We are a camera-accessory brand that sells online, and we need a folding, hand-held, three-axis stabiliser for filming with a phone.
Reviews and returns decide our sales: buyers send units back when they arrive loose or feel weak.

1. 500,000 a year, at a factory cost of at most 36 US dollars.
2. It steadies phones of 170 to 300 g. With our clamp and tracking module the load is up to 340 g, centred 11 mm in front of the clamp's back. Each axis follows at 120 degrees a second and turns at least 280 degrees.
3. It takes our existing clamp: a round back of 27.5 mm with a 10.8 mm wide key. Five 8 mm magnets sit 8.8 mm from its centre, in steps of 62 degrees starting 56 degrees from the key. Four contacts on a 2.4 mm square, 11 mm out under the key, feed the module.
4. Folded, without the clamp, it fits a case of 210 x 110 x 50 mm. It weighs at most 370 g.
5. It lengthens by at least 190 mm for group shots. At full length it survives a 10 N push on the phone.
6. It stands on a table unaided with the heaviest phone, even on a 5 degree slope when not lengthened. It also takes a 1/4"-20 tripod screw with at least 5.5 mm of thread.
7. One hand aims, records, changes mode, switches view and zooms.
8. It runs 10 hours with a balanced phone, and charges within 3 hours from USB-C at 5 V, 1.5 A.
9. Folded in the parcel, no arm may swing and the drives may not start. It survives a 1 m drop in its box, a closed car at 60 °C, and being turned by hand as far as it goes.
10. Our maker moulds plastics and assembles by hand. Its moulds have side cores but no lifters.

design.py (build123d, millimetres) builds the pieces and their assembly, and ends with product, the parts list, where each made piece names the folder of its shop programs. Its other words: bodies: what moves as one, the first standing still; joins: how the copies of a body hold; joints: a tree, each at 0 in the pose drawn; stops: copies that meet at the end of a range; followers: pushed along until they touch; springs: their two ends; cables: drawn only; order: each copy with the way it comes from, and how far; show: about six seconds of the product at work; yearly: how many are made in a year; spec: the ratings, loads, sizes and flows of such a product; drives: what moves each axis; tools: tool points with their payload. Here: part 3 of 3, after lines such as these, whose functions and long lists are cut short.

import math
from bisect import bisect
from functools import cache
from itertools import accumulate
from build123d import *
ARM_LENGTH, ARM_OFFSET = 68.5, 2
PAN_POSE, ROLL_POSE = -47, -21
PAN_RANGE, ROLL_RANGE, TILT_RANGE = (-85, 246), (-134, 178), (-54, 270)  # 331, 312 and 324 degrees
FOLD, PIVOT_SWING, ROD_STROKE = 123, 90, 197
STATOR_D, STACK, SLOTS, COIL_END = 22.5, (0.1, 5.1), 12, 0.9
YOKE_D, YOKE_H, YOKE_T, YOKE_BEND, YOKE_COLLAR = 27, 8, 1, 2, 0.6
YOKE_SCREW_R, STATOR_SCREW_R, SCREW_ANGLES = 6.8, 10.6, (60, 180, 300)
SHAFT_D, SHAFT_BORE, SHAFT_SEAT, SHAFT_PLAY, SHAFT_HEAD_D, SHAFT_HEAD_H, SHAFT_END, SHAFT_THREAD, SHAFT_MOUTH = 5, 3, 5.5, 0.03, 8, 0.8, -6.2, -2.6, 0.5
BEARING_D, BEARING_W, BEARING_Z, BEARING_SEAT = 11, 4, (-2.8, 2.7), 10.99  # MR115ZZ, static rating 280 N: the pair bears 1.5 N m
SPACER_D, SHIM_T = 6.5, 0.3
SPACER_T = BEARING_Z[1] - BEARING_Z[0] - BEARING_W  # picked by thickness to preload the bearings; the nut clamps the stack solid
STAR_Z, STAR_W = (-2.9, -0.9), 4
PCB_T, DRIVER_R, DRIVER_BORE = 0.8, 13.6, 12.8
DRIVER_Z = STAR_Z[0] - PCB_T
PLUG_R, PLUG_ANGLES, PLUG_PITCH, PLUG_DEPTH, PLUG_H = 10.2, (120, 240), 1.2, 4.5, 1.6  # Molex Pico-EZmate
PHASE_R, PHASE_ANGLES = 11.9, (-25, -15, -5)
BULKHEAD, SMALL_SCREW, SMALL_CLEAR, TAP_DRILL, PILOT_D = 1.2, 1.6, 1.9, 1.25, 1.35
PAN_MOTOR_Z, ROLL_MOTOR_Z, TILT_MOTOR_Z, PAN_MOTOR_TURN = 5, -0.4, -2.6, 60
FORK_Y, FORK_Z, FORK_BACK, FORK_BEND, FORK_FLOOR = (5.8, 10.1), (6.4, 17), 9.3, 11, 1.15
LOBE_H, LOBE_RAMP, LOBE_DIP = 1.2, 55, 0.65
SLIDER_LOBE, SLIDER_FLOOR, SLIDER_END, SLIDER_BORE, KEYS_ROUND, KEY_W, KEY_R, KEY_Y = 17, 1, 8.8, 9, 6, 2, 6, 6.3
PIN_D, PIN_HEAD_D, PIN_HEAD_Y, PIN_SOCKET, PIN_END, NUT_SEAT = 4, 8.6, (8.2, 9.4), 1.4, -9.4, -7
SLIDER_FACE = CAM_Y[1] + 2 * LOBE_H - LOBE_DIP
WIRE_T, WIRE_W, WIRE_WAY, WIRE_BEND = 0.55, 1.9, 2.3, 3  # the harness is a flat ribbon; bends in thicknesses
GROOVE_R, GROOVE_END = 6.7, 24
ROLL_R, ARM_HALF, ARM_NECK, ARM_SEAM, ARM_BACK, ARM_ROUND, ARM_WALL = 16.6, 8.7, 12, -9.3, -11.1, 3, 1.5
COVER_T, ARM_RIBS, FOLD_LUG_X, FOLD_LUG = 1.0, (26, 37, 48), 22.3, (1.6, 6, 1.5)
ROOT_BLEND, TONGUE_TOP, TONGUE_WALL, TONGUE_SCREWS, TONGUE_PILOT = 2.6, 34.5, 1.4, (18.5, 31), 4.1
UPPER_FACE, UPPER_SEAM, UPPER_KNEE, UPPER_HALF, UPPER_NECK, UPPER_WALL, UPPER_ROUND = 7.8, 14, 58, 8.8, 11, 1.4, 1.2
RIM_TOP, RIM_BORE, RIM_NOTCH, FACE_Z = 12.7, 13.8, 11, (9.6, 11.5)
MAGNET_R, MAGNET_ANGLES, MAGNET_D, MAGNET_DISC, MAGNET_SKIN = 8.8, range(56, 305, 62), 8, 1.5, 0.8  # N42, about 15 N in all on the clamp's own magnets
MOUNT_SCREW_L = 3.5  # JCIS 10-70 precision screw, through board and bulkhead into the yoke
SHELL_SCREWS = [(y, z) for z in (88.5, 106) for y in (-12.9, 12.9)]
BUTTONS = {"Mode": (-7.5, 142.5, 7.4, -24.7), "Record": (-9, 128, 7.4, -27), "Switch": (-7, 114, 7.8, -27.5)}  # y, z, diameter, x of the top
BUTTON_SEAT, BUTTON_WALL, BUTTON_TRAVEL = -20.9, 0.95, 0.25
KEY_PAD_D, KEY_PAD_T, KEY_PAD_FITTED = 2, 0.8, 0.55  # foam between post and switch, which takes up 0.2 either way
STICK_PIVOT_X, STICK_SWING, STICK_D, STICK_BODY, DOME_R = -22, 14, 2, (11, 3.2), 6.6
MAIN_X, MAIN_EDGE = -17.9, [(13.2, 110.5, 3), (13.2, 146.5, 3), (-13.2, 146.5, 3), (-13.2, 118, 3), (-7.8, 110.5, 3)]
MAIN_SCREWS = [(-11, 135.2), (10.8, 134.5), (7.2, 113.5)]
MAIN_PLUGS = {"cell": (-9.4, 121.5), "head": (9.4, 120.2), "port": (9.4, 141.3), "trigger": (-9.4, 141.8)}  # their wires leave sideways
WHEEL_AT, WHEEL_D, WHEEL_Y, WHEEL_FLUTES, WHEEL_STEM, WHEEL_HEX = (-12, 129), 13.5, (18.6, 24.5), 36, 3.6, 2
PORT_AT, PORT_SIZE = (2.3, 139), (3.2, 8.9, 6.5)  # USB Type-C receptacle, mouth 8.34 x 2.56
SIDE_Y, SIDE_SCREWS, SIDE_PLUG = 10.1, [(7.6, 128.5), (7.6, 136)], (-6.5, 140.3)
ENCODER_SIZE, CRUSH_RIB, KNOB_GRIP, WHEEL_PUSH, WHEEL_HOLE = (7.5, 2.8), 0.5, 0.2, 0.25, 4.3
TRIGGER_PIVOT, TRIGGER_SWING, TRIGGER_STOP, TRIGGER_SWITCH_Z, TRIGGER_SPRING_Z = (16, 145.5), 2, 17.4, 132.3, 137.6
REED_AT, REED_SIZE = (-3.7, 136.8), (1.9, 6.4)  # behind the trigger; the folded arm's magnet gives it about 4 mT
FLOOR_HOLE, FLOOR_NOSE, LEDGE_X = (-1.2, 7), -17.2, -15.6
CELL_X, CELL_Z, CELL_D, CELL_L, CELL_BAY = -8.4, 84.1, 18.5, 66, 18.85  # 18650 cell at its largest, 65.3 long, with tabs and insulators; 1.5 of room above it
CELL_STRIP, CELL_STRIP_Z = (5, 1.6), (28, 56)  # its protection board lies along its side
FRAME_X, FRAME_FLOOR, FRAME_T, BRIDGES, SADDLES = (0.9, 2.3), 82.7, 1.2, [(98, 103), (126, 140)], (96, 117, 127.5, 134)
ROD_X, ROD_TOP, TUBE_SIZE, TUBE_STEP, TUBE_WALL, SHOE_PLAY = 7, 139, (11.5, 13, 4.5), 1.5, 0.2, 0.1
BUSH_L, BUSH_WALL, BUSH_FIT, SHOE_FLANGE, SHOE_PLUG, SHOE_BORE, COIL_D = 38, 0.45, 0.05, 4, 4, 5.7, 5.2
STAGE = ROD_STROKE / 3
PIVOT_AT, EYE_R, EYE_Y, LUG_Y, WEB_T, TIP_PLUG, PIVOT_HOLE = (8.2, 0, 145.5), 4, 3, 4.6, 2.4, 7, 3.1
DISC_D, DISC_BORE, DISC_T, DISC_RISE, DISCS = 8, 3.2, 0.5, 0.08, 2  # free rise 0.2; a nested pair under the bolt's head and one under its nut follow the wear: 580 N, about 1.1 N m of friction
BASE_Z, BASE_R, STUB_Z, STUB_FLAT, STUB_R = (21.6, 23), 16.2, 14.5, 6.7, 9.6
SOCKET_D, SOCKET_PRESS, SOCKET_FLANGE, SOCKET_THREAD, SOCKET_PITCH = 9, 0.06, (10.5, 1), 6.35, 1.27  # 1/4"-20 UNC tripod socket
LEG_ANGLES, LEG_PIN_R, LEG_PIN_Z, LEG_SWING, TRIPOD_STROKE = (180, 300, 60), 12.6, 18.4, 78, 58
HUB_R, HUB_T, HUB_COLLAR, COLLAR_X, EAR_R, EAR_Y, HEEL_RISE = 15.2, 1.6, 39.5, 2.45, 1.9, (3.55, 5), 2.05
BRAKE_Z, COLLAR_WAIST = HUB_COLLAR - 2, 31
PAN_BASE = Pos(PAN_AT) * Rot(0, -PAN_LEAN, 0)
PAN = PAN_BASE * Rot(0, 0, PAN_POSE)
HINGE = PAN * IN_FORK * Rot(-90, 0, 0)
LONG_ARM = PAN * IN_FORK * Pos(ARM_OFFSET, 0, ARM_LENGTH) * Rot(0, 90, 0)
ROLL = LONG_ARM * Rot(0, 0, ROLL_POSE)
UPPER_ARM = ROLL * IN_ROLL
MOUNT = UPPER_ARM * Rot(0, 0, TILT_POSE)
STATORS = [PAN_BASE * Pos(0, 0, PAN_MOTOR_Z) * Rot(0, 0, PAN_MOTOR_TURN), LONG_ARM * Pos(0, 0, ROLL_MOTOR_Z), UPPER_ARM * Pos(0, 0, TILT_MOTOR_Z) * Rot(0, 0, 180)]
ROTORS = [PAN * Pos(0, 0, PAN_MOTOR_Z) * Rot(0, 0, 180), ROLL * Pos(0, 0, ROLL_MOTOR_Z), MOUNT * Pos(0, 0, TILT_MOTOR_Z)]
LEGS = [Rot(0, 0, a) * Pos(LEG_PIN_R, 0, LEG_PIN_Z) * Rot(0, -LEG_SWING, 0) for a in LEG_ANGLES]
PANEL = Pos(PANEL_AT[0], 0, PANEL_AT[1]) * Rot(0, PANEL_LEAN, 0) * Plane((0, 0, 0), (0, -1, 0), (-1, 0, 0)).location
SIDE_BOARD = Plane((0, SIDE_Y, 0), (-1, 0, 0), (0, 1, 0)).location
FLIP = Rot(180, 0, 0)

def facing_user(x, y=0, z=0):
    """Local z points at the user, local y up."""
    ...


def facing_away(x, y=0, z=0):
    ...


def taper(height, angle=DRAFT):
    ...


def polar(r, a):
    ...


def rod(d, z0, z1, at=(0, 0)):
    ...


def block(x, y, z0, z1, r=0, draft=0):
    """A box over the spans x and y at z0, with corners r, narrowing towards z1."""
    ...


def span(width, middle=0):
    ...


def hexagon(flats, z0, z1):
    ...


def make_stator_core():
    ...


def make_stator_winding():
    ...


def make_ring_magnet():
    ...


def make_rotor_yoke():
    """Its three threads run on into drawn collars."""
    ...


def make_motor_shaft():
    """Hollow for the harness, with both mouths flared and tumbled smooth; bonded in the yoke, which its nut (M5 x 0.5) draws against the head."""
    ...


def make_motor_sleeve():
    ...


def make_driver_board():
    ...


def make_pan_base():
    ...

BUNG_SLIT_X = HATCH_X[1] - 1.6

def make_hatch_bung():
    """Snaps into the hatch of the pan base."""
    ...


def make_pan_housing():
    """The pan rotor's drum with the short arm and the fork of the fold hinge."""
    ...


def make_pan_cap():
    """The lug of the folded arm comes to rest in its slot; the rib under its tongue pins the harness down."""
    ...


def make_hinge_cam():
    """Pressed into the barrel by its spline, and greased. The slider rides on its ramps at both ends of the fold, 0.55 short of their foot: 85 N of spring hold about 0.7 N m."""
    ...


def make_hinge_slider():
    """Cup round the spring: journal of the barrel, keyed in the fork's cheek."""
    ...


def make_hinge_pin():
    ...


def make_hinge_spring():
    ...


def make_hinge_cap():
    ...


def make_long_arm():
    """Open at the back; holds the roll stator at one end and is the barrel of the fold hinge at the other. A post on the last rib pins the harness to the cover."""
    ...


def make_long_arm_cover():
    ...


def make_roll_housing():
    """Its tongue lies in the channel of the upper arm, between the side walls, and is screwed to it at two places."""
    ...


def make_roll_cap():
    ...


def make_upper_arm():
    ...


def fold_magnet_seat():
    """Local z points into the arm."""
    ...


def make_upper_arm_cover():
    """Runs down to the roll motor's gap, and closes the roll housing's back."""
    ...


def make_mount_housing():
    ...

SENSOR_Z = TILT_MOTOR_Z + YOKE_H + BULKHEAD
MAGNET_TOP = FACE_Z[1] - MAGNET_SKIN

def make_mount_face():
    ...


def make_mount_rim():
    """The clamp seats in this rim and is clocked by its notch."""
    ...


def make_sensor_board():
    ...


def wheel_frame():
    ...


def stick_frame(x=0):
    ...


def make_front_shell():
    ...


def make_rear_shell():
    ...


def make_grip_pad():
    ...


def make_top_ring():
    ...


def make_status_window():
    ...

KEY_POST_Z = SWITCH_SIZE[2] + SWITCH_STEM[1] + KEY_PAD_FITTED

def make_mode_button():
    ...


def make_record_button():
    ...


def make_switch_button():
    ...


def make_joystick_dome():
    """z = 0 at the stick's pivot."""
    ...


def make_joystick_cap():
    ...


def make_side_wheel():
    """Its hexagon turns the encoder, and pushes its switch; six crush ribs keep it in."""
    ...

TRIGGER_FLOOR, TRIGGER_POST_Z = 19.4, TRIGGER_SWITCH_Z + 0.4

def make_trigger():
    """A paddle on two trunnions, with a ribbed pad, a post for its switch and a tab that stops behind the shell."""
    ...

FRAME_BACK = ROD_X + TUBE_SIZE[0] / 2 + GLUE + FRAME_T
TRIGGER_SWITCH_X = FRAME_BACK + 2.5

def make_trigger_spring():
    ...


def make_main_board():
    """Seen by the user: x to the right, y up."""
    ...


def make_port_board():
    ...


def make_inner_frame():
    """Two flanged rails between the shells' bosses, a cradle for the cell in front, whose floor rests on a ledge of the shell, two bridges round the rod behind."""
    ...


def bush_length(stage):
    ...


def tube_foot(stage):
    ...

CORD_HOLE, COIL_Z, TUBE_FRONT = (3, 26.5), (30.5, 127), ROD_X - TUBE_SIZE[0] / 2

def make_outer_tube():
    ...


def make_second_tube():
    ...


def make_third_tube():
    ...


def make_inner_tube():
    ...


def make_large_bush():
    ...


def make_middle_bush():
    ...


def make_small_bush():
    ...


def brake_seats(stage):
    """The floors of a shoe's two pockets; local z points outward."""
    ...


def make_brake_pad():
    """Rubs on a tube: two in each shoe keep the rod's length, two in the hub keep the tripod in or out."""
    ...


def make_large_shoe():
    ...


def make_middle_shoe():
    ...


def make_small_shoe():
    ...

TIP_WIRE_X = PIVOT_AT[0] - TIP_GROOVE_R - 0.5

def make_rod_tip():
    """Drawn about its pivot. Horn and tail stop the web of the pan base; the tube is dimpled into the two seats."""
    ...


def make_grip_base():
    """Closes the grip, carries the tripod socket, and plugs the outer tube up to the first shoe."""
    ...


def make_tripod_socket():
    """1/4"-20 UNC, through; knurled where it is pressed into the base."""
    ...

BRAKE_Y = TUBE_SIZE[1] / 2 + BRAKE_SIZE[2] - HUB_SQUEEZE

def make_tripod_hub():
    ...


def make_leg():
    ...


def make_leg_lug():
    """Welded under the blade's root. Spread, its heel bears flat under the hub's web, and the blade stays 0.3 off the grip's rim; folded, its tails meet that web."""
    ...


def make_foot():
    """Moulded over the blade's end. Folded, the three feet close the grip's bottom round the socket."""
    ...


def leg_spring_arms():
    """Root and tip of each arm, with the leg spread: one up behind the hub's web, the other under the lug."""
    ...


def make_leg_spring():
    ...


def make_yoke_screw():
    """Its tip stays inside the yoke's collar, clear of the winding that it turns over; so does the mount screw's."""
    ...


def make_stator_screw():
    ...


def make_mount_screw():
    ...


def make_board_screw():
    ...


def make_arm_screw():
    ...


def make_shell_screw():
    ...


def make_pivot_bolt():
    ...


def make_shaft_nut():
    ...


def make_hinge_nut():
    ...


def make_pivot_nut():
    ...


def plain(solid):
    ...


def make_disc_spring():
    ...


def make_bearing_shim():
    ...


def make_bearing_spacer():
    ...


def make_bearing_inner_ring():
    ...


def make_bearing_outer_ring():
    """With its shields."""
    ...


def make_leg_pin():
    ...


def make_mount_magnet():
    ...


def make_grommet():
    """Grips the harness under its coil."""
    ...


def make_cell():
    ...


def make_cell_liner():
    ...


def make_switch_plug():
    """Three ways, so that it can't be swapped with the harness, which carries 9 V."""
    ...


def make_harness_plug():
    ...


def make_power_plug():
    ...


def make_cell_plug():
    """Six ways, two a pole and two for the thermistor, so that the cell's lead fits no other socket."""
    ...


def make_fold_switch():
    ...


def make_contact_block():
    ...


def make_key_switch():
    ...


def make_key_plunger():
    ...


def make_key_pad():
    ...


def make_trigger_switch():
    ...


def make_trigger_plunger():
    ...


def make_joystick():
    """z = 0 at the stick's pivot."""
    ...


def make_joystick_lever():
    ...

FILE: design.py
def make_wheel_encoder():
    side, height = ENCODER_SIZE
    return plain(block(span(side), span(side), 0, height, 0.8).cut(rod(4.1, 0.3, height), rod(5.1, 0.3, 1.6)))


def make_encoder_rotor():
    return plain((rod(4, 0.3 + WHEEL_PUSH, ENCODER_SIZE[1]) + rod(5, 0.3 + WHEEL_PUSH, 1.6)) - hexagon(WHEEL_HEX, 0, 4))


def make_charging_socket():
    """USB Type-C receptacle, upright: mouth 8.34 x 2.56, tongue 6.69 x 0.7."""
    w, h, depth = PORT_SIZE
    with BuildPart() as socket:
        add(block(span(w), span(h), 0, depth, 1.4))
        add(block(span(2.56), span(8.34), 0.3, depth, 1.2), mode=Mode.SUBTRACT)
        add(block(span(0.7), span(6.69), 0.3, depth - 1.8))
    return socket.part


# ---- Places
MAIN_BOARD = facing_user(MAIN_X)
MAIN_FACE = MAIN_X - PCB_T
SIDE_FACE = SIDE_BOARD * Pos(0, 0, PCB_T)
PIVOT = Pos(PIVOT_AT) * Rot(-90, 0, 0)
PIVOT_SIDES, PIVOT_SEAT = (PIVOT, PIVOT * FLIP), LUG_Y + DISCS * DISC_T + DISC_RISE
STICK = stick_frame(STICK_PIVOT_X)
ENCODER = SIDE_FACE * Pos(-WHEEL_AT[0], WHEEL_AT[1])
KEYS = {name: facing_user(MAIN_FACE, y, z) for name, (y, z, _, _) in BUTTONS.items()}
TRIGGER_SWITCH = facing_away(FRAME_BACK, 0, TRIGGER_SWITCH_Z)
LEG_PINS = [Rot(0, 0, a) * Pos(LEG_PIN_R, 0, LEG_PIN_Z) for a in LEG_ANGLES]
TUBES = [Pos(ROD_X, 0, tube_foot(stage)) for stage in range(4)]
BUSHES = [Pos(ROD_X, 0, ROD_TOP - bush_length(stage)) for stage in range(3)]

BRAKES = [*(TUBES[n] * seat for n in (1, 2, 3) for seat in brake_seats(n)), *(Plane((ROD_X, k * BRAKE_Y, BRAKE_Z), (0, 0, 1), (0, -k, 0)).location for k in (-1, 1))]
BEARINGS = [[(stator * Pos(0, 0, z), rotor * Pos(0, 0, z)) for z in BEARING_Z] for stator, rotor in zip(STATORS, ROTORS)]
DRIVER_PLUGS = [stator * Rot(0, 0, a) * Pos(PLUG_R, 0, DRIVER_Z) * Rot(0, 0, 90) * FLIP for stator in STATORS for a in PLUG_ANGLES]
GRIP_PLUGS = {name: facing_away(MAIN_X, y, z) * Rot(0, 0, math.copysign(90, y)) for name, (y, z) in MAIN_PLUGS.items()}
PORT_PLUG = SIDE_FACE * Pos(-SIDE_PLUG[0], SIDE_PLUG[1]) * Rot(0, 0, 180)
MOUNT_PLUG = MOUNT * Pos(*polar(PLUG_R, PLUG_ANGLES[0]), SENSOR_Z + PCB_T) * Rot(0, 0, PLUG_ANGLES[0] - 90)

if __name__ == "__main__":
    tube_parts = [make_outer_tube(), make_second_tube(), make_third_tube(), make_inner_tube()]
    leg, lug, foot, leg_pin, leg_spring, brake_pad = make_leg(), make_leg_lug(), make_foot(), make_leg_pin(), make_leg_spring(), make_brake_pad()
    sleeve, core, winding, magnet, yoke, shaft = make_motor_sleeve(), make_stator_core(), make_stator_winding(), make_ring_magnet(), make_rotor_yoke(), make_motor_shaft()
    inner_ring, outer_ring, spacer, shim, shaft_nut, driver = make_bearing_inner_ring(), make_bearing_outer_ring(), make_bearing_spacer(), make_bearing_shim(), make_shaft_nut(), make_driver_board()
    yoke_screw, stator_screw, board_screw, arm_screw, shell_screw = make_yoke_screw(), make_stator_screw(), make_board_screw(), make_arm_screw(), make_shell_screw()
    harness_plug, power_plug, hinge_cap, mount_magnet, disc_spring = make_harness_plug(), make_power_plug(), make_hinge_cap(), make_mount_magnet(), make_disc_spring()
    key_switch, key_plunger, key_pad, mount_screw = make_key_switch(), make_key_plunger(), make_key_pad(), make_mount_screw()
    assembly = Compound(children=[
        Location() * make_front_shell(),  # Front shell-1
        Location() * make_rear_shell(),  # Rear shell-1
        Location() * make_grip_pad(),  # Grip pad-1
        PAN_BASE * make_top_ring(),  # Top ring-1
        Location() * make_inner_frame(),  # Inner frame-1
        *[facing_away(FRAME_X[1] + BULKHEAD, *at) * shell_screw for at in SHELL_SCREWS],  # Shell screw
        Pos(CELL_X, 0, CELL_Z) * make_cell(),  # Cell-1
        Pos(CELL_X, 0, CELL_Z) * make_cell_liner(),  # Cell liner-1
        MAIN_BOARD * make_main_board(),  # Main board-1
        SIDE_BOARD * make_port_board(),  # Port board-1
        *[place * board_screw for place in [facing_away(MAIN_X, *at) for at in MAIN_SCREWS] + [SIDE_FACE * Pos(-x, z) for x, z in SIDE_SCREWS]],  # Board screw
        PANEL * make_status_window(),  # Status window-1
        KEYS["Mode"] * make_mode_button(),  # Mode button-1
        KEYS["Record"] * make_record_button(),  # Record button-1
        KEYS["Switch"] * make_switch_button(),  # Switch button-1
        *[place * key_switch for place in KEYS.values()],  # Key switch
        *[place * key_plunger for place in KEYS.values()],  # Key plunger
        *[place * key_pad for place in [*(key * Pos(0, 0, KEY_POST_Z) for key in KEYS.values()), facing_away(TRIGGER_SWITCH_X + KEY_PAD_FITTED, 0, TRIGGER_POST_Z)]],  # Key pad
        STICK * make_joystick(),  # Joystick-1
        STICK * make_joystick_lever(),  # Joystick lever-1
        STICK * make_joystick_dome(),  # Joystick dome-1
        STICK * make_joystick_cap(),  # Joystick cap-1
        wheel_frame() * make_side_wheel(),  # Side wheel-1
        ENCODER * make_wheel_encoder(),  # Wheel encoder-1
        ENCODER * make_encoder_rotor(),  # Encoder rotor-1
        SIDE_FACE * Pos(-PORT_AT[0], PORT_AT[1]) * make_charging_socket(),  # Charging socket-1
        Location() * make_trigger(),  # Trigger-1
        facing_away(FRAME_BACK, 0, TRIGGER_SPRING_Z) * make_trigger_spring(),  # Trigger spring-1
        TRIGGER_SWITCH * make_trigger_switch(),  # Trigger switch-1
        TRIGGER_SWITCH * make_trigger_plunger(),  # Trigger plunger-1
        facing_away(FRAME_BACK, *REED_AT) * make_fold_switch(),  # Fold switch-1
        *[place * power_plug for place in (PORT_PLUG, GRIP_PLUGS["port"])],  # Power plug
        GRIP_PLUGS["cell"] * make_cell_plug(),  # Cell plug-1
        GRIP_PLUGS["trigger"] * make_switch_plug(),  # Switch plug-1
        Location() * make_grip_base(),  # Grip base-1
        Pos(0, 0, STUB_Z) * make_tripod_socket(),  # Tripod socket-1
        Location() * make_tripod_hub(),  # Tripod hub-1
        *[place * leg for place in LEGS],  # Leg
        *[place * lug for place in LEGS],  # Leg lug
        *[place * foot for place in LEGS],  # Foot
        *[place * Pos(0, EAR_Y[1]) * Rot(90, 0, 0) * leg_pin for place in LEG_PINS],  # Leg pin
        *[place * leg_spring for place in LEG_PINS],  # Leg spring
        TUBES[0] * tube_parts[0],  # Outer tube-1
        TUBES[1] * tube_parts[1],  # Second tube-1
        TUBES[2] * tube_parts[2],  # Third tube-1
        TUBES[3] * tube_parts[3],  # Inner tube-1
        BUSHES[0] * make_large_bush(),  # Large bush-1
        BUSHES[1] * make_middle_bush(),  # Middle bush-1
        BUSHES[2] * make_small_bush(),  # Small bush-1
        TUBES[1] * make_large_shoe(),  # Large shoe-1
        TUBES[2] * make_middle_shoe(),  # Middle shoe-1
        TUBES[3] * make_small_shoe(),  # Small shoe-1
        *[place * brake_pad for place in BRAKES],  # Brake pad
        facing_user(TUBE_FRONT, 0, CORD_HOLE[1]) * make_grommet(),  # Grommet-1
        Pos(PIVOT_AT) * make_rod_tip(),  # Rod tip-1
        PIVOT * Pos(0, 0, PIVOT_SEAT) * make_pivot_bolt(),  # Pivot bolt-1
        *[side * Pos(0, 0, LUG_Y + k * DISC_T) * disc_spring for side in PIVOT_SIDES for k in range(DISCS)],  # Disc spring
        PIVOT * FLIP * Pos(0, 0, PIVOT_SEAT) * make_pivot_nut(),  # Pivot nut-1
        PAN_BASE * make_pan_base(),  # Pan base-1
        PAN_BASE * make_hatch_bung(),  # Hatch bung-1
        *[place * sleeve for place in STATORS],  # Motor sleeve
        *[place * core for place in STATORS],  # Stator core
        *[place * winding for place in STATORS],  # Stator winding
        *[place * Pos(0, 0, DRIVER_Z) * driver for place in STATORS],  # Driver board
        *[place * Pos(*polar(STATOR_SCREW_R, a), DRIVER_Z - BULKHEAD) * FLIP * stator_screw for place in STATORS for a in SCREW_ANGLES],  # Stator screw
        *[fixed * outer_ring for pair in BEARINGS for fixed, _ in pair],  # Bearing outer ring
        *[turning * inner_ring for pair in BEARINGS for _, turning in pair],  # Bearing inner ring
        *[place * Pos(0, 0, z) * shim for place in ROTORS for z in (BEARING_Z[0] - SHIM_T, BEARING_Z[1] + BEARING_W)],  # Bearing shim
        *[place * Pos(0, 0, BEARING_Z[1] - SPACER_T) * spacer for place in ROTORS],  # Bearing spacer
        *[place * shaft for place in ROTORS],  # Motor shaft
        *[place * Pos(0, 0, BEARING_Z[0] - SHIM_T) * FLIP * shaft_nut for place in ROTORS],  # Shaft nut
        *[place * yoke for place in ROTORS],  # Rotor yoke
        *[place * magnet for place in ROTORS],  # Ring magnet
        *[place * Pos(*polar(YOKE_SCREW_R, a), YOKE_H + BULKHEAD) * yoke_screw for place in ROTORS[:2] for a in SCREW_ANGLES],  # Yoke screw
        *[MOUNT * Pos(*polar(YOKE_SCREW_R, a), SENSOR_Z + PCB_T) * mount_screw for a in SCREW_ANGLES],  # Mount screw
        *[place * harness_plug for place in [*DRIVER_PLUGS, MOUNT_PLUG, GRIP_PLUGS["head"]]],  # Harness plug
        PAN * make_pan_housing(),  # Pan housing-1
        PAN * make_pan_cap(),  # Pan cap-1
        HINGE * make_hinge_cam(),  # Hinge cam-1
        HINGE * make_hinge_slider(),  # Hinge slider-1
        HINGE * Pos(0, 0, SLIDER_FACE + SLIDER_FLOOR) * make_hinge_spring(),  # Hinge spring-1
        HINGE * make_hinge_pin(),  # Hinge pin-1
        HINGE * Pos(0, 0, NUT_SEAT) * FLIP * make_hinge_nut(),  # Hinge nut-1
        *[HINGE * turn * hinge_cap for turn in (Location(), FLIP)],  # Hinge cap
        LONG_ARM * make_long_arm(),  # Long arm-1
        LONG_ARM * make_long_arm_cover(),  # Long arm cover-1
        ROLL * make_roll_housing(),  # Roll housing-1
        ROLL * make_roll_cap(),  # Roll cap-1
        *[ROLL * facing_away(UPPER_SEAM, 0, z) * arm_screw for z in TONGUE_SCREWS],  # Arm screw
        UPPER_ARM * make_upper_arm(),  # Upper arm-1
        UPPER_ARM * make_upper_arm_cover(),  # Upper arm cover-1
        UPPER_ARM * fold_magnet_seat() * mount_magnet,  # Fold magnet-1
        MOUNT * make_mount_housing(),  # Mount housing-1
        MOUNT * Pos(0, 0, SENSOR_Z) * make_sensor_board(),  # Sensor board-1
        MOUNT * make_contact_block(),  # Contact block-1
        *[MOUNT * Pos(*polar(MAGNET_R, a), MAGNET_TOP - MAGNET_DISC) * mount_magnet for a in MAGNET_ANGLES],  # Mount magnet
        MOUNT * make_mount_face(),  # Mount face-1
        MOUNT * make_mount_rim(),  # Mount rim-1
    ])


# ---- The product
def point(frame, x=0, y=0, z=0):
    return [round(v, 3) for v in (frame * Pos(x, y, z)).position]


def way(frame, x=0, y=0, z=1):
    return [round(v, 5) for v in (frame * Pos(x, y, z)).position - frame.position]


def copies(name, *numbers):
    return [f"{name}-{n}" for n in numbers]


def one(*names):
    return [f"{name}-1" for name in names]


def made(name, material, finish, **more):
    return {name: {"folder": name.lower().replace(" ", "_"), "material": material, "finish": finish, **more}}


def bought(names, what, finish=None, grams=(), **more):
    looks = [{"finish": f} if f else {} for f in (finish if isinstance(finish, list) else [finish] * len(names))]
    return {name: {"bought": what, **looks[k], **({"grams": grams[k]} if grams else {}), **more} for k, name in enumerate(names)}


def tapped(radius, z0, z1):
    return [{"male": False, "d": SMALL_SCREW, "pitch": 0.35, "from": [*polar(radius, a), z0], "to": [*polar(radius, a), z1]} for a in SCREW_ANGLES]


def stator_set(n):
    return [*(f"{name}-{n}" for name in ("Motor sleeve", "Stator core", "Stator winding", "Driver board")), *copies("Bearing outer ring", 2 * n - 1, 2 * n),
            *copies("Harness plug", 2 * n - 1, 2 * n), *copies("Stator screw", 3 * n - 2, 3 * n - 1, 3 * n)]


def rotor_set(n):
    return [*(f"{name}-{n}" for name in ("Rotor yoke", "Ring magnet", "Motor shaft", "Shaft nut")), *copies("Bearing inner ring", 2 * n - 1, 2 * n),
            *copies("Bearing shim", 2 * n - 1, 2 * n), f"Bearing spacer-{n}"]


def motor_joins(n):
    return [[f"Stator core-{n}", f"Motor sleeve-{n}", "glue"], [f"Ring magnet-{n}", f"Rotor yoke-{n}", "glue"], [f"Motor shaft-{n}", f"Rotor yoke-{n}", "glue"],
            *(join for k in (2 * n - 1, 2 * n) for join in ([f"Bearing outer ring-{k}", f"Motor sleeve-{n}", "press"], [f"Bearing inner ring-{k}", f"Motor shaft-{n}", "press"],
                                                            [f"Harness plug-{k}", f"Driver board-{n}", "solder"]))]


def put(what, direction=None, travel=20):
    return {"put": what if isinstance(what, list) else [what if what[0] == "@" or what[-1].isdigit() else what + "-1"], **({"from": direction, "travel": travel} if direction else {})}


def group(name, *steps):
    return {"group": name, "steps": list(steps)}


def motor_steps(n):
    up, down = way(STATORS[n - 1]), way(STATORS[n - 1], z=-1)
    return [group(f"rotor {n}", put(f"Rotor yoke-{n}"), put(f"Ring magnet-{n}", down), put(f"Motor shaft-{n}", up), put(f"Bearing shim-{2 * n}", down)),
            group(f"driver {n}", put(f"Driver board-{n}"), put(copies("Harness plug", 2 * n - 1, 2 * n), down)),
            group(f"motor {n}", put(f"Motor sleeve-{n}"), put([f"Bearing outer ring-{2 * n - 1}", f"Bearing inner ring-{2 * n - 1}"], down), put(f"Bearing spacer-{n}", up),
                  put([f"Bearing outer ring-{2 * n}", f"Bearing inner ring-{2 * n}"], up), put([f"Stator core-{n}", f"Stator winding-{n}"], up), put(f"@rotor {n}", up),
                  put(f"Bearing shim-{2 * n - 1}", down), put(f"Shaft nut-{n}", down), put(f"@driver {n}", down))]


def screws(name, n, direction):
    return put(copies(name, 3 * n - 2, 3 * n - 1, 3 * n), direction, 8)


def hinge(name, on, moves, frame, travel=None, **more):
    return {"name": name, "type": "hinge", "on": on, "moves": moves, "at": point(frame), "axis": way(frame), **({"range": list(travel)} if travel else {}), **more}


def slide(name, on, moves, frame, travel, **more):
    return {**hinge(name, on, moves, frame, (0, travel), **more), "type": "slide"}


def stop(joint, at, *between):
    return {"joint": joint, "at": at, "between": [name if name[-1].isdigit() else name + "-1" for name in between]}


def cable(d, finish, *legs):
    """Each leg is a body, a frame and corners in it; every corner is rounded."""
    corners = [(body, Vector(point(frame, *p))) for body, frame, *points in legs for p in points]
    ways = [(b - a).normalized() for (_, a), (_, b) in zip(corners, corners[1:])]
    stations = [(*corners[0], ways[0])]
    for (body, p), before, after in zip(corners[1:], ways, ways[1:]):
        lead = max(taper(WIRE_BEND * d, before.get_angle(after) / 2), 0.4)
        stations += [(body, at, along) for at, along in ((p - before * lead, before), (p + after * lead, after)) if min((at - q).length for q in (stations[-1][1], corners[-1][1])) > 0.3]
    stations.append((*corners[-1], ways[-1]))
    return {"d": d, "finish": finish, "through": [[body, [round(v, 2) for v in at], [round(v, 3) for v in along]] for body, at, along in stations]}


WORLD, UP, DOWN, FORE, AFT, LEFT, RIGHT = Location(), [0, 0, 1], [0, 0, -1], [-1, 0, 0], [1, 0, 0], [0, 1, 0], [0, -1, 0]
GREY, BLACK, WIRE = "#34363a plastic", "#141416 plastic", "black rubber"
STATOR_BODIES = ("pan base", "long arm", "upper arm")
PLUG_MOUTH = (0, -PLUG_DEPTH / 2, 0.9)
PLUG_RUN = [(PLUG_R - PLUG_DEPTH / 2, DRIVER_Z - PLUG_MOUTH[2]), (7.1, DRIVER_Z - PLUG_MOUTH[2])]  # r, z from a driver's plug towards the axis
LOOP, SHAFT_SIDE = 2 * WIRE_BEND * WIRE_T, 0.4
SLOT_Z, PINNED_Z = PAN_MOTOR_Z + YOKE_H + BULKHEAD + WIRE_T / 2, ARM_BACK + COVER_T + WIRE_T / 2


def radial(angle, *corners):
    return [(*polar(r, angle), z) for r, z in corners]


def into_plug(n, *before):
    return STATOR_BODIES[n], STATORS[n], *radial(PLUG_ANGLES[0], *before, *PLUG_RUN[::-1])


def up_the_shaft(n):
    """The wires turn into the bore 1 mm clear of its flared mouth."""
    return STATOR_BODIES[n], STATORS[n], *radial(PLUG_ANGLES[1], *PLUG_RUN, (4.4, SHAFT_END - 1.35), (-SHAFT_SIDE, SHAFT_END - 1.35), (-SHAFT_SIDE, -2))


def switch_lead(k, z, side):
    """A pair from the trigger's plug to the side of a switch on the frame's back, with a loop to plug it in."""
    x, y, level, back = MAIN_X + PLUG_MOUTH[2], -13.1 + 0.3 * k, MAIN_PLUGS["trigger"][1] + k * PLUG_PITCH, FRAME_BACK + 0.9
    return cable(WIRE_T, WIRE, ("grip", WORLD, (x, MAIN_PLUGS["trigger"][0] + PLUG_MOUTH[1], level), (x, -13.35, level), (-3, y, level), (-3, y, level + LOOP), (-12, y + 1.3, level + LOOP), (-12, y + 1.3, level + 2 * LOOP),
                                (4 + k, y + 1.3, level + 2 * LOOP), (9 + k, -11.5, z), (back, -8.6, z), (back, side, z)))


MOTOR_DRIVE = {"rated": 0.023, "peak": 0.04, "speed": 120, "brake": False}  # direct, 0.08 N m/A rms: 0.29 A (1.4 W) for good, 0.5 A (4.1 W) at the peak; estimated from the stator's size
SOCKET_TAPPED = {"male": False, "d": SOCKET_THREAD, "pitch": SOCKET_PITCH, "from": [0, 0, 0], "to": [0, 0, BASE_Z[1] - STUB_Z]}
MAGNETS = copies("Mount magnet", *range(1, len(MAGNET_ANGLES) + 1))
DISC_WAY = 8.2  # from the middle; there the disc springs pass the frame on their way in
LEGS_FOLDED = {f"leg {n}": LEG_SWING for n in (1, 2, 3)}
ROD_OUT = {f"rod {n}": STAGE for n in (1, 2, 3)}
ROD_TUBES, ROD_BUSHES, ROD_SHOES = ("Outer tube", "Second tube", "Third tube", "Inner tube"), ("Large bush", "Middle bush", "Small bush"), ("Large shoe", "Middle shoe", "Small shoe")

product = {
    "name": "Three-axis phone gimbal",
    "yearly": 500000,
    "pieces": {
        **made("Front shell", "PC-ABS", GREY), **made("Rear shell", "PC-ABS", GREY), **made("Grip pad", "TPE", "#2b2d30 rubber"), **made("Top ring", "zinc", "nickel"),
        **made("Inner frame", "PA6-GF30", BLACK), **made("Status window", "PC", "#0b0b0d plastic"), **made("Mode button", "PC-ABS", GREY), **made("Record button", "PC-ABS", GREY),
        **made("Switch button", "PC-ABS", GREY), **made("Joystick dome", "PC-ABS", BLACK), **made("Joystick cap", "PC-ABS", GREY), **made("Side wheel", "ABS", "chrome"),
        **made("Trigger", "PC-ABS", GREY), **made("Trigger spring", "stainless steel 304", "stainless steel"),
        **made("Main board", "FR4", "green"), **made("Port board", "FR4", "green"), **made("Driver board", "FR4", "green"), **made("Sensor board", "FR4", "green"),
        **made("Grip base", "PA6-GF30", GREY), **made("Tripod socket", "brass C360", "brass", threads=[SOCKET_TAPPED]), **made("Tripod hub", "zinc", "nickel"),
        **made("Leg", "stainless steel 304", "#3a3c41 paint"), **made("Leg lug", "stainless steel 316", "stainless steel"), **made("Foot", "TPU", GREY),
        **made("Leg spring", "spring steel", "steel", flexible=True), **made("Brake pad", "rubber NBR", "black rubber"),
        # drawn quarter-hard: annealed tube of this wall would bend under a hand, and full-hard would crack at the dimples
        **{k: v for name in ROD_TUBES for k, v in made(name, "stainless spring steel 301", "stainless steel", set=True).items()},
        **{k: v for name in ROD_BUSHES for k, v in made(name, "phosphor bronze", "bronze").items()},
        **{k: v for name in ROD_SHOES for k, v in made(name, "acetal (POM)", "white plastic").items()},
        **made("Rod tip", "stainless steel 316", "stainless steel"), **made("Pan base", "aluminium A380", "black paint"), **made("Hatch bung", "TPE", "black rubber"),
        **made("Motor sleeve", "aluminium A380", "aluminium", threads=tapped(STATOR_SCREW_R, *STAR_Z)),
        **made("Rotor yoke", "steel DC01", "zinc steel", threads=tapped(YOKE_SCREW_R, YOKE_H, YOKE_H - YOKE_T - YOKE_COLLAR)),
        **made("Motor shaft", "stainless steel 303", "stainless steel", threads=[{"male": True, "d": SHAFT_D, "pitch": 0.5, "from": [0, 0, SHAFT_THREAD], "to": [0, 0, SHAFT_END]}]),
        **made("Pan housing", "PA6-GF30", GREY), **made("Pan cap", "PC-ABS", GREY), **made("Hinge cam", "case-hardening steel 16MnCr5", "blackened steel"),
        **made("Hinge slider", "case-hardening steel 16MnCr5", "blackened steel"), **made("Hinge spring", "spring steel", "steel"),
        **made("Hinge pin", "cold-heading steel C10C", "zinc steel", threads=[{"male": True, "d": 3, "pitch": 0.5, "from": [0, 0, -FORK_Y[0] - 0.8], "to": [0, 0, PIN_END]}]),
        **made("Hinge cap", "zinc", "#7d7e7a nickel"), **made("Long arm", "PA6-GF30", GREY), **made("Long arm cover", "PA6-GF30", GREY), **made("Roll housing", "PA6-GF30", GREY),
        **made("Roll cap", "PC-ABS", GREY), **made("Upper arm", "PA6-GF30", GREY), **made("Upper arm cover", "PA6-GF30", GREY), **made("Mount housing", "PA6-GF30", GREY),
        **made("Mount face", "PA6-GF30", GREY), **made("Mount rim", "zinc", "nickel"),
        **bought(["Stator core", "Stator winding"], "frameless gimbal motor stator 22.5 x 5, 12 slots, 11 ohm, 9 V, 0.5 A peak", ["steel", "copper"], (5.7, 3.5)),
        **bought(["Ring magnet"], "frameless gimbal motor rotor, NdFeB ring magnet 25 x 23 x 5, 14 poles", "dark grey paint", (2.8,)),
        **bought(["Bearing outer ring", "Bearing inner ring"], "ball bearing MR115ZZ 5 x 11 x 4", "steel", (1.15, 0.4), material="bearing steel 100Cr6"),
        **bought(["Bearing spacer"], "spacer ring 5 x 6.5 x 1.5", "steel", (0.15,), material="stainless steel 304"),
        **bought(["Bearing shim"], "shim washer 5 x 6.5 x 0.3", "steel", (0.03,), material="stainless steel 304"),
        **bought(["Cell"], "lithium-ion cell 18650, 3.6 V 3350 mAh 5 A, with protection circuit along its side, thermistor and lead", "#2f6db3 plastic", (48,)),
        **bought(["Cell liner"], "self-adhesive aramid insulating paper 0.13", "#d9cfa8 plastic", (0.15,)),
        **bought(["Key pad"], "self-adhesive PU foam dot 2 x 0.8", "black rubber", (0.001,), material="foam"),
        **bought(["Grommet"], "rubber grommet for a 3 mm hole, bore 1.2", "black rubber", (0.02,), material="rubber"),
        **bought(["Disc spring"], "disc spring DIN 2093, 8 x 3.2 x 0.5", "blackened steel", (0.17,), material="spring steel"),
        **bought(["Key switch", "Key plunger"], "tactile switch C&K KMR231, 32 V 50 mA, spring return", ["steel", "black plastic"], (0.04, 0.005)),
        **bought(["Trigger switch", "Trigger plunger"], "tactile switch 4.5 x 4.5 with leads, 12 V 50 mA, spring return", ["steel", "black plastic"], (0.1, 0.01)),
        **bought(["Joystick", "Joystick lever"], "two-axis thumb joystick 11 x 11, 10 kohm, spring-centred", ["steel", "black plastic"], (1.1, 0.1)),
        **bought(["Wheel encoder", "Encoder rotor"], "hollow-shaft rotary encoder 7.5 mm with push switch, 24 detents, 5 V, spring return", ["steel", "white plastic"], (0.35, 0.05)),
        **bought(["Charging socket"], "USB Type-C receptacle, upright, 6 pins, 5 V 3 A", "stainless steel", (0.6,)),
        **bought(["Switch plug"], "Molex Pico-EZmate socket and plug, 3 ways, 2.5 A", "white plastic", (0.06,)),
        **bought(["Harness plug"], "Molex Pico-EZmate socket and plug, 4 ways, 2.5 A", "white plastic", (0.08,)),
        **bought(["Power plug"], "Molex Pico-EZmate socket and plug, 5 ways, 2.5 A", "white plastic", (0.1,)),
        **bought(["Cell plug"], "Molex Pico-EZmate socket and plug, 6 ways, 2.5 A", "white plastic", (0.12,)),
        **bought(["Fold switch"], "moulded reed switch 6.4 x 1.9 with leads, 10 to 15 AT, 50 V 0.1 A", "black plastic", (0.05,)),
        **bought(["Contact block"], "spring contact connector 2 x 2, 2 A", "gold", (0.3,)),
        **bought(["Mount magnet", "Fold magnet"], "MAGNET 8x1.5"), **bought(["Yoke screw"], "ISO7045 M1.6x2.5"), **bought(["Stator screw"], "ISO7045 M1.6x4"),
        **bought(["Mount screw"], "precision pan head screw JCIS 10-70 type 3, M1.6 x 3.5", "zinc steel", (0.08,),
                 threads=[{"male": True, "d": SMALL_SCREW, "pitch": 0.35, "from": [0, 0, 0], "to": [0, 0, -MOUNT_SCREW_L]}]),
        **bought(["Board screw"], "TAPPING 1.4x4"), **bought(["Arm screw"], "TAPPING 1.7x5"), **bought(["Shell screw"], "TAPPING 1.7x6"), **bought(["Shaft nut"], "ISO4035 M5x0.5"), **bought(["Hinge nut"], "ISO4032 M3"),
        **bought(["Pivot bolt"], "ISO7380 M3x16"), **bought(["Pivot nut"], "ISO10511 M3"), **bought(["Leg pin"], "ISO2338 1.5x10"),
    },
    "bodies": {
        "grip": one("Front shell", "Rear shell"),
        "hub": ["Tripod hub-1", *copies("Brake pad", 7, 8), *copies("Leg pin", 1, 2, 3), *copies("Leg spring", 1, 2, 3)],
        **{f"leg {n}": [f"Leg-{n}", f"Leg lug-{n}", f"Foot-{n}"] for n in (1, 2, 3)},
        "stage 1": [*one("Second tube", "Large shoe", "Middle bush"), *copies("Brake pad", 1, 2)],
        "stage 2": [*one("Third tube", "Middle shoe", "Small bush"), *copies("Brake pad", 3, 4)],
        "stage 3": [*one("Inner tube", "Small shoe", "Rod tip"), *copies("Brake pad", 5, 6)],
        "pan base": [*one("Pan base", "Pivot bolt", "Pivot nut"), *copies("Disc spring", 1, 2, 3, 4), "Hatch bung-1", *stator_set(1)],
        "short arm": [*one("Pan housing", "Pan cap", "Hinge pin", "Hinge nut", "Hinge spring"), *copies("Hinge cap", 1, 2), *copies("Yoke screw", 1, 2, 3), *rotor_set(1)],
        "hinge slider": one("Hinge slider"),
        "long arm": [*one("Long arm", "Long arm cover", "Hinge cam"), *stator_set(2)],
        "upper arm": [*one("Roll housing", "Roll cap", "Upper arm", "Upper arm cover", "Fold magnet"), *copies("Arm screw", 1, 2), *copies("Yoke screw", 4, 5, 6), *rotor_set(2), *stator_set(3)],
        "mount": [*one("Mount housing", "Sensor board", "Contact block", "Mount face", "Mount rim"), "Harness plug-7", *MAGNETS,
                  *copies("Mount screw", 1, 2, 3), *rotor_set(3)],
        **{f"{name.lower()} button": [f"{name} button-1", f"Key pad-{n}", f"Key plunger-{n}"] for n, name in enumerate(BUTTONS, 1)},
        "stick": one("Joystick lever", "Joystick dome", "Joystick cap"),
        "wheel": one("Side wheel", "Encoder rotor"),
        "trigger": [*one("Trigger", "Trigger plunger"), "Key pad-4"],
    },

    # Nuts without nylon and the screws in metal have thread locker; covers, caps, ring, base and mount are set in reactive polyurethane, which cures and stays firm in a hot car; the pad peels off
    "joins": [
        *(join for n in (1, 2, 3) for join in motor_joins(n)),
        *([f"{a}-1", f"{b}-1", how] for a, b, how in (
            ("Grip pad", "Rear shell", "glue"), ("Top ring", "Front shell", "glue"), ("Top ring", "Rear shell", "glue"), ("Grip base", "Front shell", "glue"), ("Grip base", "Rear shell", "glue"),
            ("Status window", "Front shell", "glue"), ("Cell", "Inner frame", "glue"), ("Cell liner", "Cell", "glue"), ("Trigger switch", "Inner frame", "glue"), ("Fold switch", "Inner frame", "glue"), ("Outer tube", "Inner frame", "glue"),
            ("Outer tube", "Grip base", "glue"), ("Tripod socket", "Grip base", "press"), ("Rod tip", "Inner tube", "crimp"),
            ("Joystick", "Main board", "solder"), ("Switch plug", "Main board", "solder"), ("Cell plug", "Main board", "solder"), ("Wheel encoder", "Port board", "solder"), ("Charging socket", "Port board", "solder"),
            ("Joystick dome", "Joystick lever", "glue"), ("Joystick cap", "Joystick lever", "glue"), ("Side wheel", "Encoder rotor", "press"), ("Pan cap", "Pan housing", "glue"),
            ("Long arm cover", "Long arm", "glue"), ("Roll cap", "Roll housing", "glue"), ("Upper arm cover", "Upper arm", "glue"), ("Contact block", "Sensor board", "solder"),
            ("Mount face", "Mount housing", "glue"), ("Mount rim", "Mount housing", "glue"), ("Hinge cam", "Long arm", "press"), ("Fold magnet", "Upper arm cover", "glue"), ("Hatch bung", "Pan base", "snap"),
            *((bush_name, tube_name, "crimp") for bush_name, tube_name in zip(ROD_BUSHES, ROD_TUBES)), *((shoe_name, tube_name, "crimp") for shoe_name, tube_name in zip(ROD_SHOES, ROD_TUBES[1:])))),
        *(join for n in (1, 2, 3) for join in ([f"Leg lug-{n}", f"Leg-{n}", "weld"], [f"Foot-{n}", f"Leg-{n}", "overmould"], [f"Leg pin-{n}", "Tripod hub-1", "press"], [f"Key switch-{n}", "Main board-1", "solder"])),
        *([f"Harness plug-{n}", f"{board} board-1", "solder"] for n, board in enumerate(("Sensor", "Main"), 7)),
        *([f"Power plug-{n}", f"{board} board-1", "solder"] for n, board in enumerate(("Port", "Main"), 1)),
        *([f"Brake pad-{n}", "Tripod hub-1", "glue"] for n in (7, 8)),
        *([f"Key pad-{n}", f"{name}-1", "glue"] for n, name in enumerate([*(f"{key} button" for key in BUTTONS), "Trigger"], 1)),
        *([f"Hinge cap-{n}", "Pan housing-1", "glue"] for n in (1, 2)), *([magnet_name, "Mount face-1", "glue"] for magnet_name in MAGNETS),
    ],
    "joints": [
        slide("tripod", "grip", "hub", Pos(ROD_X, 0, BRAKE_Z), TRIPOD_STROKE, after=LEGS_FOLDED, lifted=True, holds_by=["Brake pad-7", "Outer tube-1"]),
        *(hinge(f"leg {n}", "hub", f"leg {n}", place * Rot(-90, 0, 0), (0, LEG_SWING), lifted=True) for n, place in enumerate(LEG_PINS, 1)),
        *(slide(f"rod {n}", f"stage {n - 1}" if n > 1 else "grip", f"stage {n}", TUBES[n], STAGE, holds_by=[f"Brake pad-{2 * n}", f"{ROD_TUBES[n - 1]}-1"]) for n in (1, 2, 3)),
        hinge("rod pivot", "stage 3", "pan base", PIVOT, (0, PIVOT_SWING), after={"rod 3": STAGE}, holds_by=one("Pan base", "Rod tip")),
        hinge("pan", "pan base", "short arm", PAN, PAN_RANGE),
        hinge("fold", "short arm", "long arm", HINGE, (0, FOLD), after={"roll": -ROLL_POSE, "pan": -PAN_POSE}, holds_by=one("Hinge slider", "Hinge cam")),
        slide("hinge detent", "short arm", "hinge slider", HINGE, LOBE_DIP),
        hinge("roll", "long arm", "upper arm", ROLL, ROLL_RANGE),
        hinge("tilt", "upper arm", "mount", MOUNT, TILT_RANGE),
        # each button and the trigger first close their foam pad by 0.35; the range is that of the switch alone
        *(slide(f"{name.lower()} button", "grip", f"{name.lower()} button", KEYS[name] * FLIP, BUTTON_TRAVEL, holds_by=[f"Key plunger-{n}", f"Key switch-{n}"]) for n, name in enumerate(BUTTONS, 1)),
        {**hinge("stick", "grip", "stick", STICK, holds_by=one("Joystick lever", "Joystick")), "type": "ball", "range": [-STICK_SWING, STICK_SWING]},
        {**hinge("wheel", "grip", "wheel", ENCODER * FLIP, (0, WHEEL_PUSH), holds_by=one("Encoder rotor", "Wheel encoder")), "type": "turn-slide"},
        hinge("trigger", "grip", "trigger", Pos(TRIGGER_PIVOT[0], 0, TRIGGER_PIVOT[1]) * Rot(-90, 0, 0), (0, TRIGGER_SWING)),
    ],
    "stops": [
        stop("tripod", 0, "Tripod hub", "Grip base"), stop("tripod", TRIPOD_STROKE, "Tripod hub", "Inner frame"),
        *(stop(f"leg {n}", end, f"Leg lug-{n}", "Tripod hub") for n in (1, 2, 3) for end in (0, LEG_SWING)),
        *(s for n in (1, 2, 3) for s in (stop(f"rod {n}", 0, ROD_SHOES[n - 1], ("Grip base", *ROD_SHOES)[n - 1]), stop(f"rod {n}", STAGE, ROD_SHOES[n - 1], ROD_BUSHES[n - 1]))),
        stop("rod pivot", 0, "Pan base", "Rod tip"), stop("rod pivot", PIVOT_SWING, "Pan base", "Rod tip"), stop("fold", 0, "Long arm", "Pan housing"), stop("fold", FOLD, "Long arm", "Pan cap"),
        *(s for n, name in enumerate(BUTTONS, 1) for s in (stop(f"{name.lower()} button", 0, f"{name} button", "Front shell"), stop(f"{name.lower()} button", BUTTON_TRAVEL, f"Key plunger-{n}", f"Key switch-{n}"))),
        stop("trigger", 0, "Trigger", "Rear shell"), stop("trigger", TRIGGER_SWING, "Trigger plunger", "Trigger switch"),
    ],
    "followers": [{"joint": "hinge detent", "between": one("Hinge slider", "Hinge cam"), "toward": -1}],
    "springs": [
        {"copy": "Hinge spring-1", "from": ["hinge slider", point(HINGE, z=SLIDER_FACE + SLIDER_FLOOR)], "to": ["short arm", point(HINGE, z=PIN_HEAD_Y[0])]},
        {"copy": "Trigger spring-1", "from": ["grip", [FRAME_BACK, 0, TRIGGER_SPRING_Z]], "to": ["trigger", [TRIGGER_FLOOR, 0, TRIGGER_SPRING_Z]]},
        *({"copy": f"Leg spring-{n}", "from": ["hub", point(place, *leg_spring_arms()[0][1])], "to": [f"leg {n}", point(place, *leg_spring_arms()[1][1])]} for n, place in enumerate(LEG_PINS, 1)),
    ],
    "drives": [{"joint": name, "by": [f"Stator core-{n}", f"Ring magnet-{n}"], **MOTOR_DRIVE} for n, name in enumerate(("pan", "roll", "tilt"), 1)],
    "tools": [{"on": "Mount face-1", "at": point(MOUNT, z=FACE_Z[1] + 11), "payload_kg": 0.34}],  # the heaviest phone with clamp and module
    # Rails: VBUS 5 V 1.5 A from the USB-C socket to the step-down charger (1.6 A into the cell, from 0 to 45 C; two and a half hours a charge); VCELL 3.2 to 4.2 V 5 A from the protected cell, on two contacts a pole, through a 5 A fuse to the step-up converter;
    # 9 V 1.5 A from there (4.8 A in at 3.2 V) through the drives' switch and a resettable fuse, which holds 1.1 A for good and trips at 2.2; 3.3 V 0.05 A from a regulator on each board that has a chip.
    # The harness loses 1.6 W of the 13.5: the rest feeds the boards and two motors at their peak with the third at 0.035 N m. Switched off, the cell gives about 0.05 mA.
    # Each motor: three phase leads to the STSPIN233 bridge of its own driver board (1.3 A rms); its two Hall sensors sit on that board. They repeat with each pair of poles:
    # pan and roll count from the fold lock; woken unfolded, a twitch of each motor shows the inertial sensor where roll and tilt stand, and pan finds its stop.
    # The harness (9 V and ground in AWG 30, an RS-485 pair) runs main board - pan - roll - tilt - sensor board, which has the inertial sensor, and feeds the mount's contacts only when a module answers.
    # Buttons and joystick sit on the main board, wheel encoder and socket on the port board, trigger and fold switch on a three-way lead with a common ground. No brakes; folding, or the mode button held, cuts the drives.
    # The harness is slit into single wires in the shafts, where it twists; it is drawn by its thickness
    "cables": [
        # the four leads of the main board have loops, so that they are plugged in with the front shell lifted off
        cable(0.65, "red rubber", ("grip", GRIP_PLUGS["cell"], PLUG_MOUTH), ("grip", WORLD, (-17, -13.7, 121.5), (-15.5, -13.7, 126), (-15.5, -13.7, 136), (-11.6, -13, 136), (-12.2, -11.6, 109.5),
                                                                             (CELL_X, -10, 109.5), (CELL_X, -10, CELL_Z + CELL_STRIP_Z[0]))),
        cable(WIRE_T, WIRE, ("grip", GRIP_PLUGS["port"], PLUG_MOUTH), ("grip", WORLD, (-17, 13.5, 141.3), (-16, 13.5, 136), (-12.5, 13.3, 136), (-12.5, 12.6, 149.6), (4, 11.8, 149.6), (4, 11.8, 149.6 - LOOP),
                                                                       (SIDE_PLUG[0], 11.8, 149.6 - LOOP)), ("grip", PORT_PLUG, PLUG_MOUTH)),
        switch_lead(-1, TRIGGER_SWITCH_Z, -2.25), switch_lead(1, REED_AT[1] - 1.5, REED_AT[0] - REED_SIZE[0] / 2),
        cable(WIRE_T, WIRE, ("grip", GRIP_PLUGS["head"], PLUG_MOUTH), ("grip", WORLD, *((x, y, MAIN_PLUGS["head"][1] - k * LOOP) for x, y, k in ((-17, 13.4, 0), (-2, 12, 0), (-2, 12, 1), (-14, 12, 1), (-14, 12, 2), (-7.5, 9.95, 2))),
                                                                       (-7.5, 9.95, 100), (-3, 9.8, 92), (*FLOOR_HOLE, 86), (*FLOOR_HOLE, 36), (-2, 0, 30), (-2, 0, CORD_HOLE[1]), (ROD_X, 0, CORD_HOLE[1]), (ROD_X, 0, COIL_Z[0]))),
        # the ribbon's heat-set polyurethane coil: 50 turns of 4.2 thicknesses' radius, 740 long, of which the rod and its pivot draw out 297; drawn by its outside diameter
        cable(COIL_D, WIRE, ("grip", WORLD, (ROD_X, 0, COIL_Z[0])), *((f"stage {n}", TUBES[n], (0, 0, 0)) for n in (1, 2, 3)), ("stage 3", WORLD, (ROD_X, 0, COIL_Z[1]))),
        cable(WIRE_T, WIRE, ("stage 3", WORLD, (ROD_X, 0, COIL_Z[1]), (ROD_X, 0, COIL_Z[1] + 1), (TIP_WIRE_X, 0, COIL_Z[1] + 4), (TIP_WIRE_X, 0, PIVOT_AT[2] + 4)),
              ("pan base", PAN_BASE, (BUNG_SLIT_X, 0, -6.2), (BUNG_SLIT_X, 0, -1.8)), into_plug(0)),
        # pinned under the pan cap and in the long arm; 43 lie folded in the fork, and the closed hinge takes 38
        cable(WIRE_T, WIRE, up_the_shaft(0), ("short arm", PAN, (SHAFT_SIDE, 0, 9), (SHAFT_SIDE, 0, SLOT_Z + 0.6), (-13, 0, SLOT_Z), (-25.5, 0, SLOT_Z), (-25.5, 0, SLOT_Z - LOOP), (-18.3, 0, SLOT_Z - LOOP),
                                              (-18.3, 0, SLOT_Z - 2 * LOOP), (-29, 0, SLOT_Z - 2 * LOOP + 0.2), (-33.6, 0, 10.6)),
              ("long arm", LONG_ARM, (ARM_LENGTH, 0, -ARM_OFFSET - GROOVE_R - 0.4), (54, 0, PINNED_Z), (42, 0, PINNED_Z), (20, 0, -9), (6, 4, -9)), into_plug(1, (4, -8.4))),
        cable(WIRE_T, WIRE, up_the_shaft(1), ("upper arm", ROLL, (-SHAFT_SIDE, 0, 4), (-SHAFT_SIDE, 0, 9.6), (11.3, 0.8, 9.6), (11.2, 3.6, 14.5), (11.2, 3.6, TONGUE_TOP), (13, 3, TONGUE_TOP + 4), (13, 0, 53)),
              ("upper arm", UPPER_ARM, (-16, 0, -9.6), (-5, -4, -11)), into_plug(2, (4, -8.4))),
        cable(WIRE_T, WIRE, up_the_shaft(2), ("mount", MOUNT, *radial(PLUG_ANGLES[0], (-SHAFT_SIDE, 2), (-SHAFT_SIDE, SENSOR_Z + PCB_T + PLUG_MOUTH[2]))), ("mount", MOUNT_PLUG, PLUG_MOUTH)),
        *(cable(0.4, "copper", (body, frame, (*polar(9.2, a), STACK[0] - COIL_END), (*polar(PHASE_R, a), STAR_Z[0]))) for body, frame in zip(STATOR_BODIES, STATORS) for a in PHASE_ANGLES),
    ],
    # Each motor gets its outgoing lead on the bench: the bare crimps go through the shaft and then into their housing, which passes every later opening. Each lead is plugged into the next
    # board before that board's cover goes on; the rod's lead goes into the pan driver through the hatch, with the rod drawn out, and the bung closes on it
    "order": [
        *motor_steps(1), *motor_steps(2), *motor_steps(3),
        group("sensor", put("Sensor board"), put(["Harness plug-7", "Contact block-1"], way(MOUNT))),
        group("face", put("Mount face"), put(MAGNETS, way(MOUNT, z=-1))),
        group("cover", put("Upper arm cover"), put("Fold magnet", way(UPPER_ARM * fold_magnet_seat()))),
        group("arms", put("Upper arm"), put("Roll housing", way(ROLL, 1, 0, 0), 35), put(copies("Arm screw", 1, 2), way(ROLL, 1, 0, 0)), put("@motor 2", way(ROLL, z=-1)), screws("Yoke screw", 2, way(ROLL)),
              put("Roll cap", way(ROLL), 8), put("@motor 3", way(MOUNT)), screws("Stator screw", 3, way(MOUNT, z=-1)),
              put("Mount housing", way(MOUNT)), put("@sensor", way(MOUNT)), screws("Mount screw", 1, way(MOUNT)), put("@face", way(MOUNT)), put("Mount rim", way(MOUNT)),
              put("@cover", way(ROLL, 1, 0, 0), 10), put("Long arm", way(ROLL, z=-1)), screws("Stator screw", 2, way(ROLL, z=-1)), put("Hinge cam", way(HINGE))),
        group("head", put("Pan base"), put("@motor 1", way(PAN)), screws("Stator screw", 1, way(PAN, z=-1)), put("Pan housing", way(PAN)), screws("Yoke screw", 1, way(PAN)),
              put("Pan cap", way(PAN)), put("@arms", way(PAN), 30), put("Hinge slider", way(HINGE)), put("Hinge spring", way(HINGE)), put("Hinge pin", way(HINGE), 25), put("Hinge nut", way(HINGE, z=-1)),
              put("Hinge cap-1", way(HINGE)), put("Hinge cap-2", way(HINGE, z=-1)), put("Long arm cover", way(ROLL, z=-1))),
        *(group(f"shoe {n}", put(name), put(f"Brake pad-{2 * n - 1}", RIGHT), put(f"Brake pad-{2 * n}", LEFT)) for n, name in enumerate(ROD_SHOES, 1)),
        group("stage 3", put("Inner tube"), put("@shoe 3", DOWN)),
        group("stage 2", put("Third tube"), put("Small bush", UP, 31), put("@stage 3", DOWN, 100), put("@shoe 2", DOWN)),
        group("stage 1", put("Second tube"), put("Middle bush", UP, 36), put("@stage 2", DOWN, 110), put("@shoe 1", DOWN)),
        group("port", put("Port board"), put(one("Wheel encoder", "Encoder rotor"), LEFT), put(["Charging socket-1", "Power plug-1"], LEFT)),
        group("rod", put("Outer tube"), put("Large bush", UP, 46), put("@stage 1", DOWN, 125), put("Rod tip", UP), put("Inner frame", DOWN, 135), put("Grommet", FORE, 8), put("@port", LEFT), put(copies("Board screw", 4, 5), LEFT),
              put(one("Trigger switch", "Trigger plunger"), AFT), put("Fold switch", AFT), put("Trigger spring", AFT), put("Cell", FORE), put("Cell liner", FORE)),
        *(group(f"leg {n}", put(f"Leg-{n}"), put(f"Foot-{n}", way(place, z=-1)), put(f"Leg lug-{n}", way(place, -1, 0, 0))) for n, place in enumerate(LEGS, 1)),
        group("main", put("Main board"), *(put([f"Key switch-{n}", f"Key plunger-{n}"], FORE) for n in (1, 2, 3)), put(one("Joystick", "Joystick lever"), FORE), put("Joystick dome", FORE),
              put(["Harness plug-8", "Switch plug-1", "Power plug-2", "Cell plug-1"], AFT)),
        group("front", put("Front shell"), put("Status window", FORE), put([f"{name} button-1" for name in BUTTONS], AFT, 30), put(copies("Key pad", 1, 2, 3), AFT, 30),
              put("@main", AFT, 40), put(copies("Board screw", 1, 2, 3), AFT, 30), put("Joystick cap", FORE)),
        group("rear", put("Rear shell"), put("Trigger", FORE, 30), put("Key pad-4", FORE, 30)),
        put("Grip base"), put("Tripod socket", UP, 30), put("Tripod hub", UP, 30), put(copies("Brake pad", 7, 8), UP),
        *(step for n, place in enumerate(LEG_PINS, 1) for step in (put(f"@leg {n}", DOWN), put(f"Leg spring-{n}", DOWN), put(f"Leg pin-{n}", way(place, 0, 1, 0), 12))),
        put("@rod", UP, 30), put("@front", FORE, 50), put("Top ring", way(PAN), 25), put("@head", UP, 40),
        *({**put(f"Disc spring-{n * DISCS + k + 1}"), "path": [[0, side * (DISC_WAY - LUG_Y - k * DISC_T), 0], [25, 0, 0]]} for n, side in enumerate((1, -1)) for k in range(DISCS)),
        put("Pivot bolt", LEFT, 25), put("Pivot nut", RIGHT), put("Hatch bung", way(PAN, z=-1), 3),
        put("@rear", AFT, 40), put(copies("Shell screw", 1, 2, 3, 4), AFT), put("Grip pad", AFT, 30), put("Side wheel", LEFT),
    ],
    "show": [
        {"move": {"pan": 50, "roll": -70, "tilt": 170}, "seconds": 1.2},
        {"move": {"pan": 170, "roll": -100, "tilt": 50}, "seconds": 1.5},
        {"move": {"pan": -PAN_POSE, "roll": 60, "tilt": 210}, "seconds": 1.6},
        {"move": {**ROD_OUT, "roll": -70}, "seconds": 1.2},
        {"move": {"rod pivot": 20, "pan": -40, "tilt": 0}, "seconds": 0.8},
        {"move": {"rod pivot": 0, "pan": 0, "roll": 0}, "seconds": 0.6},
        {"move": dict.fromkeys(ROD_OUT, 0), "seconds": 0.8},
    ],
    "spec": {"grams": 330, "volts": 3.6, "watts": 1.2, "run_hours": 10, "mates": [["Tripod socket-1", "1/4-20"]]},
}
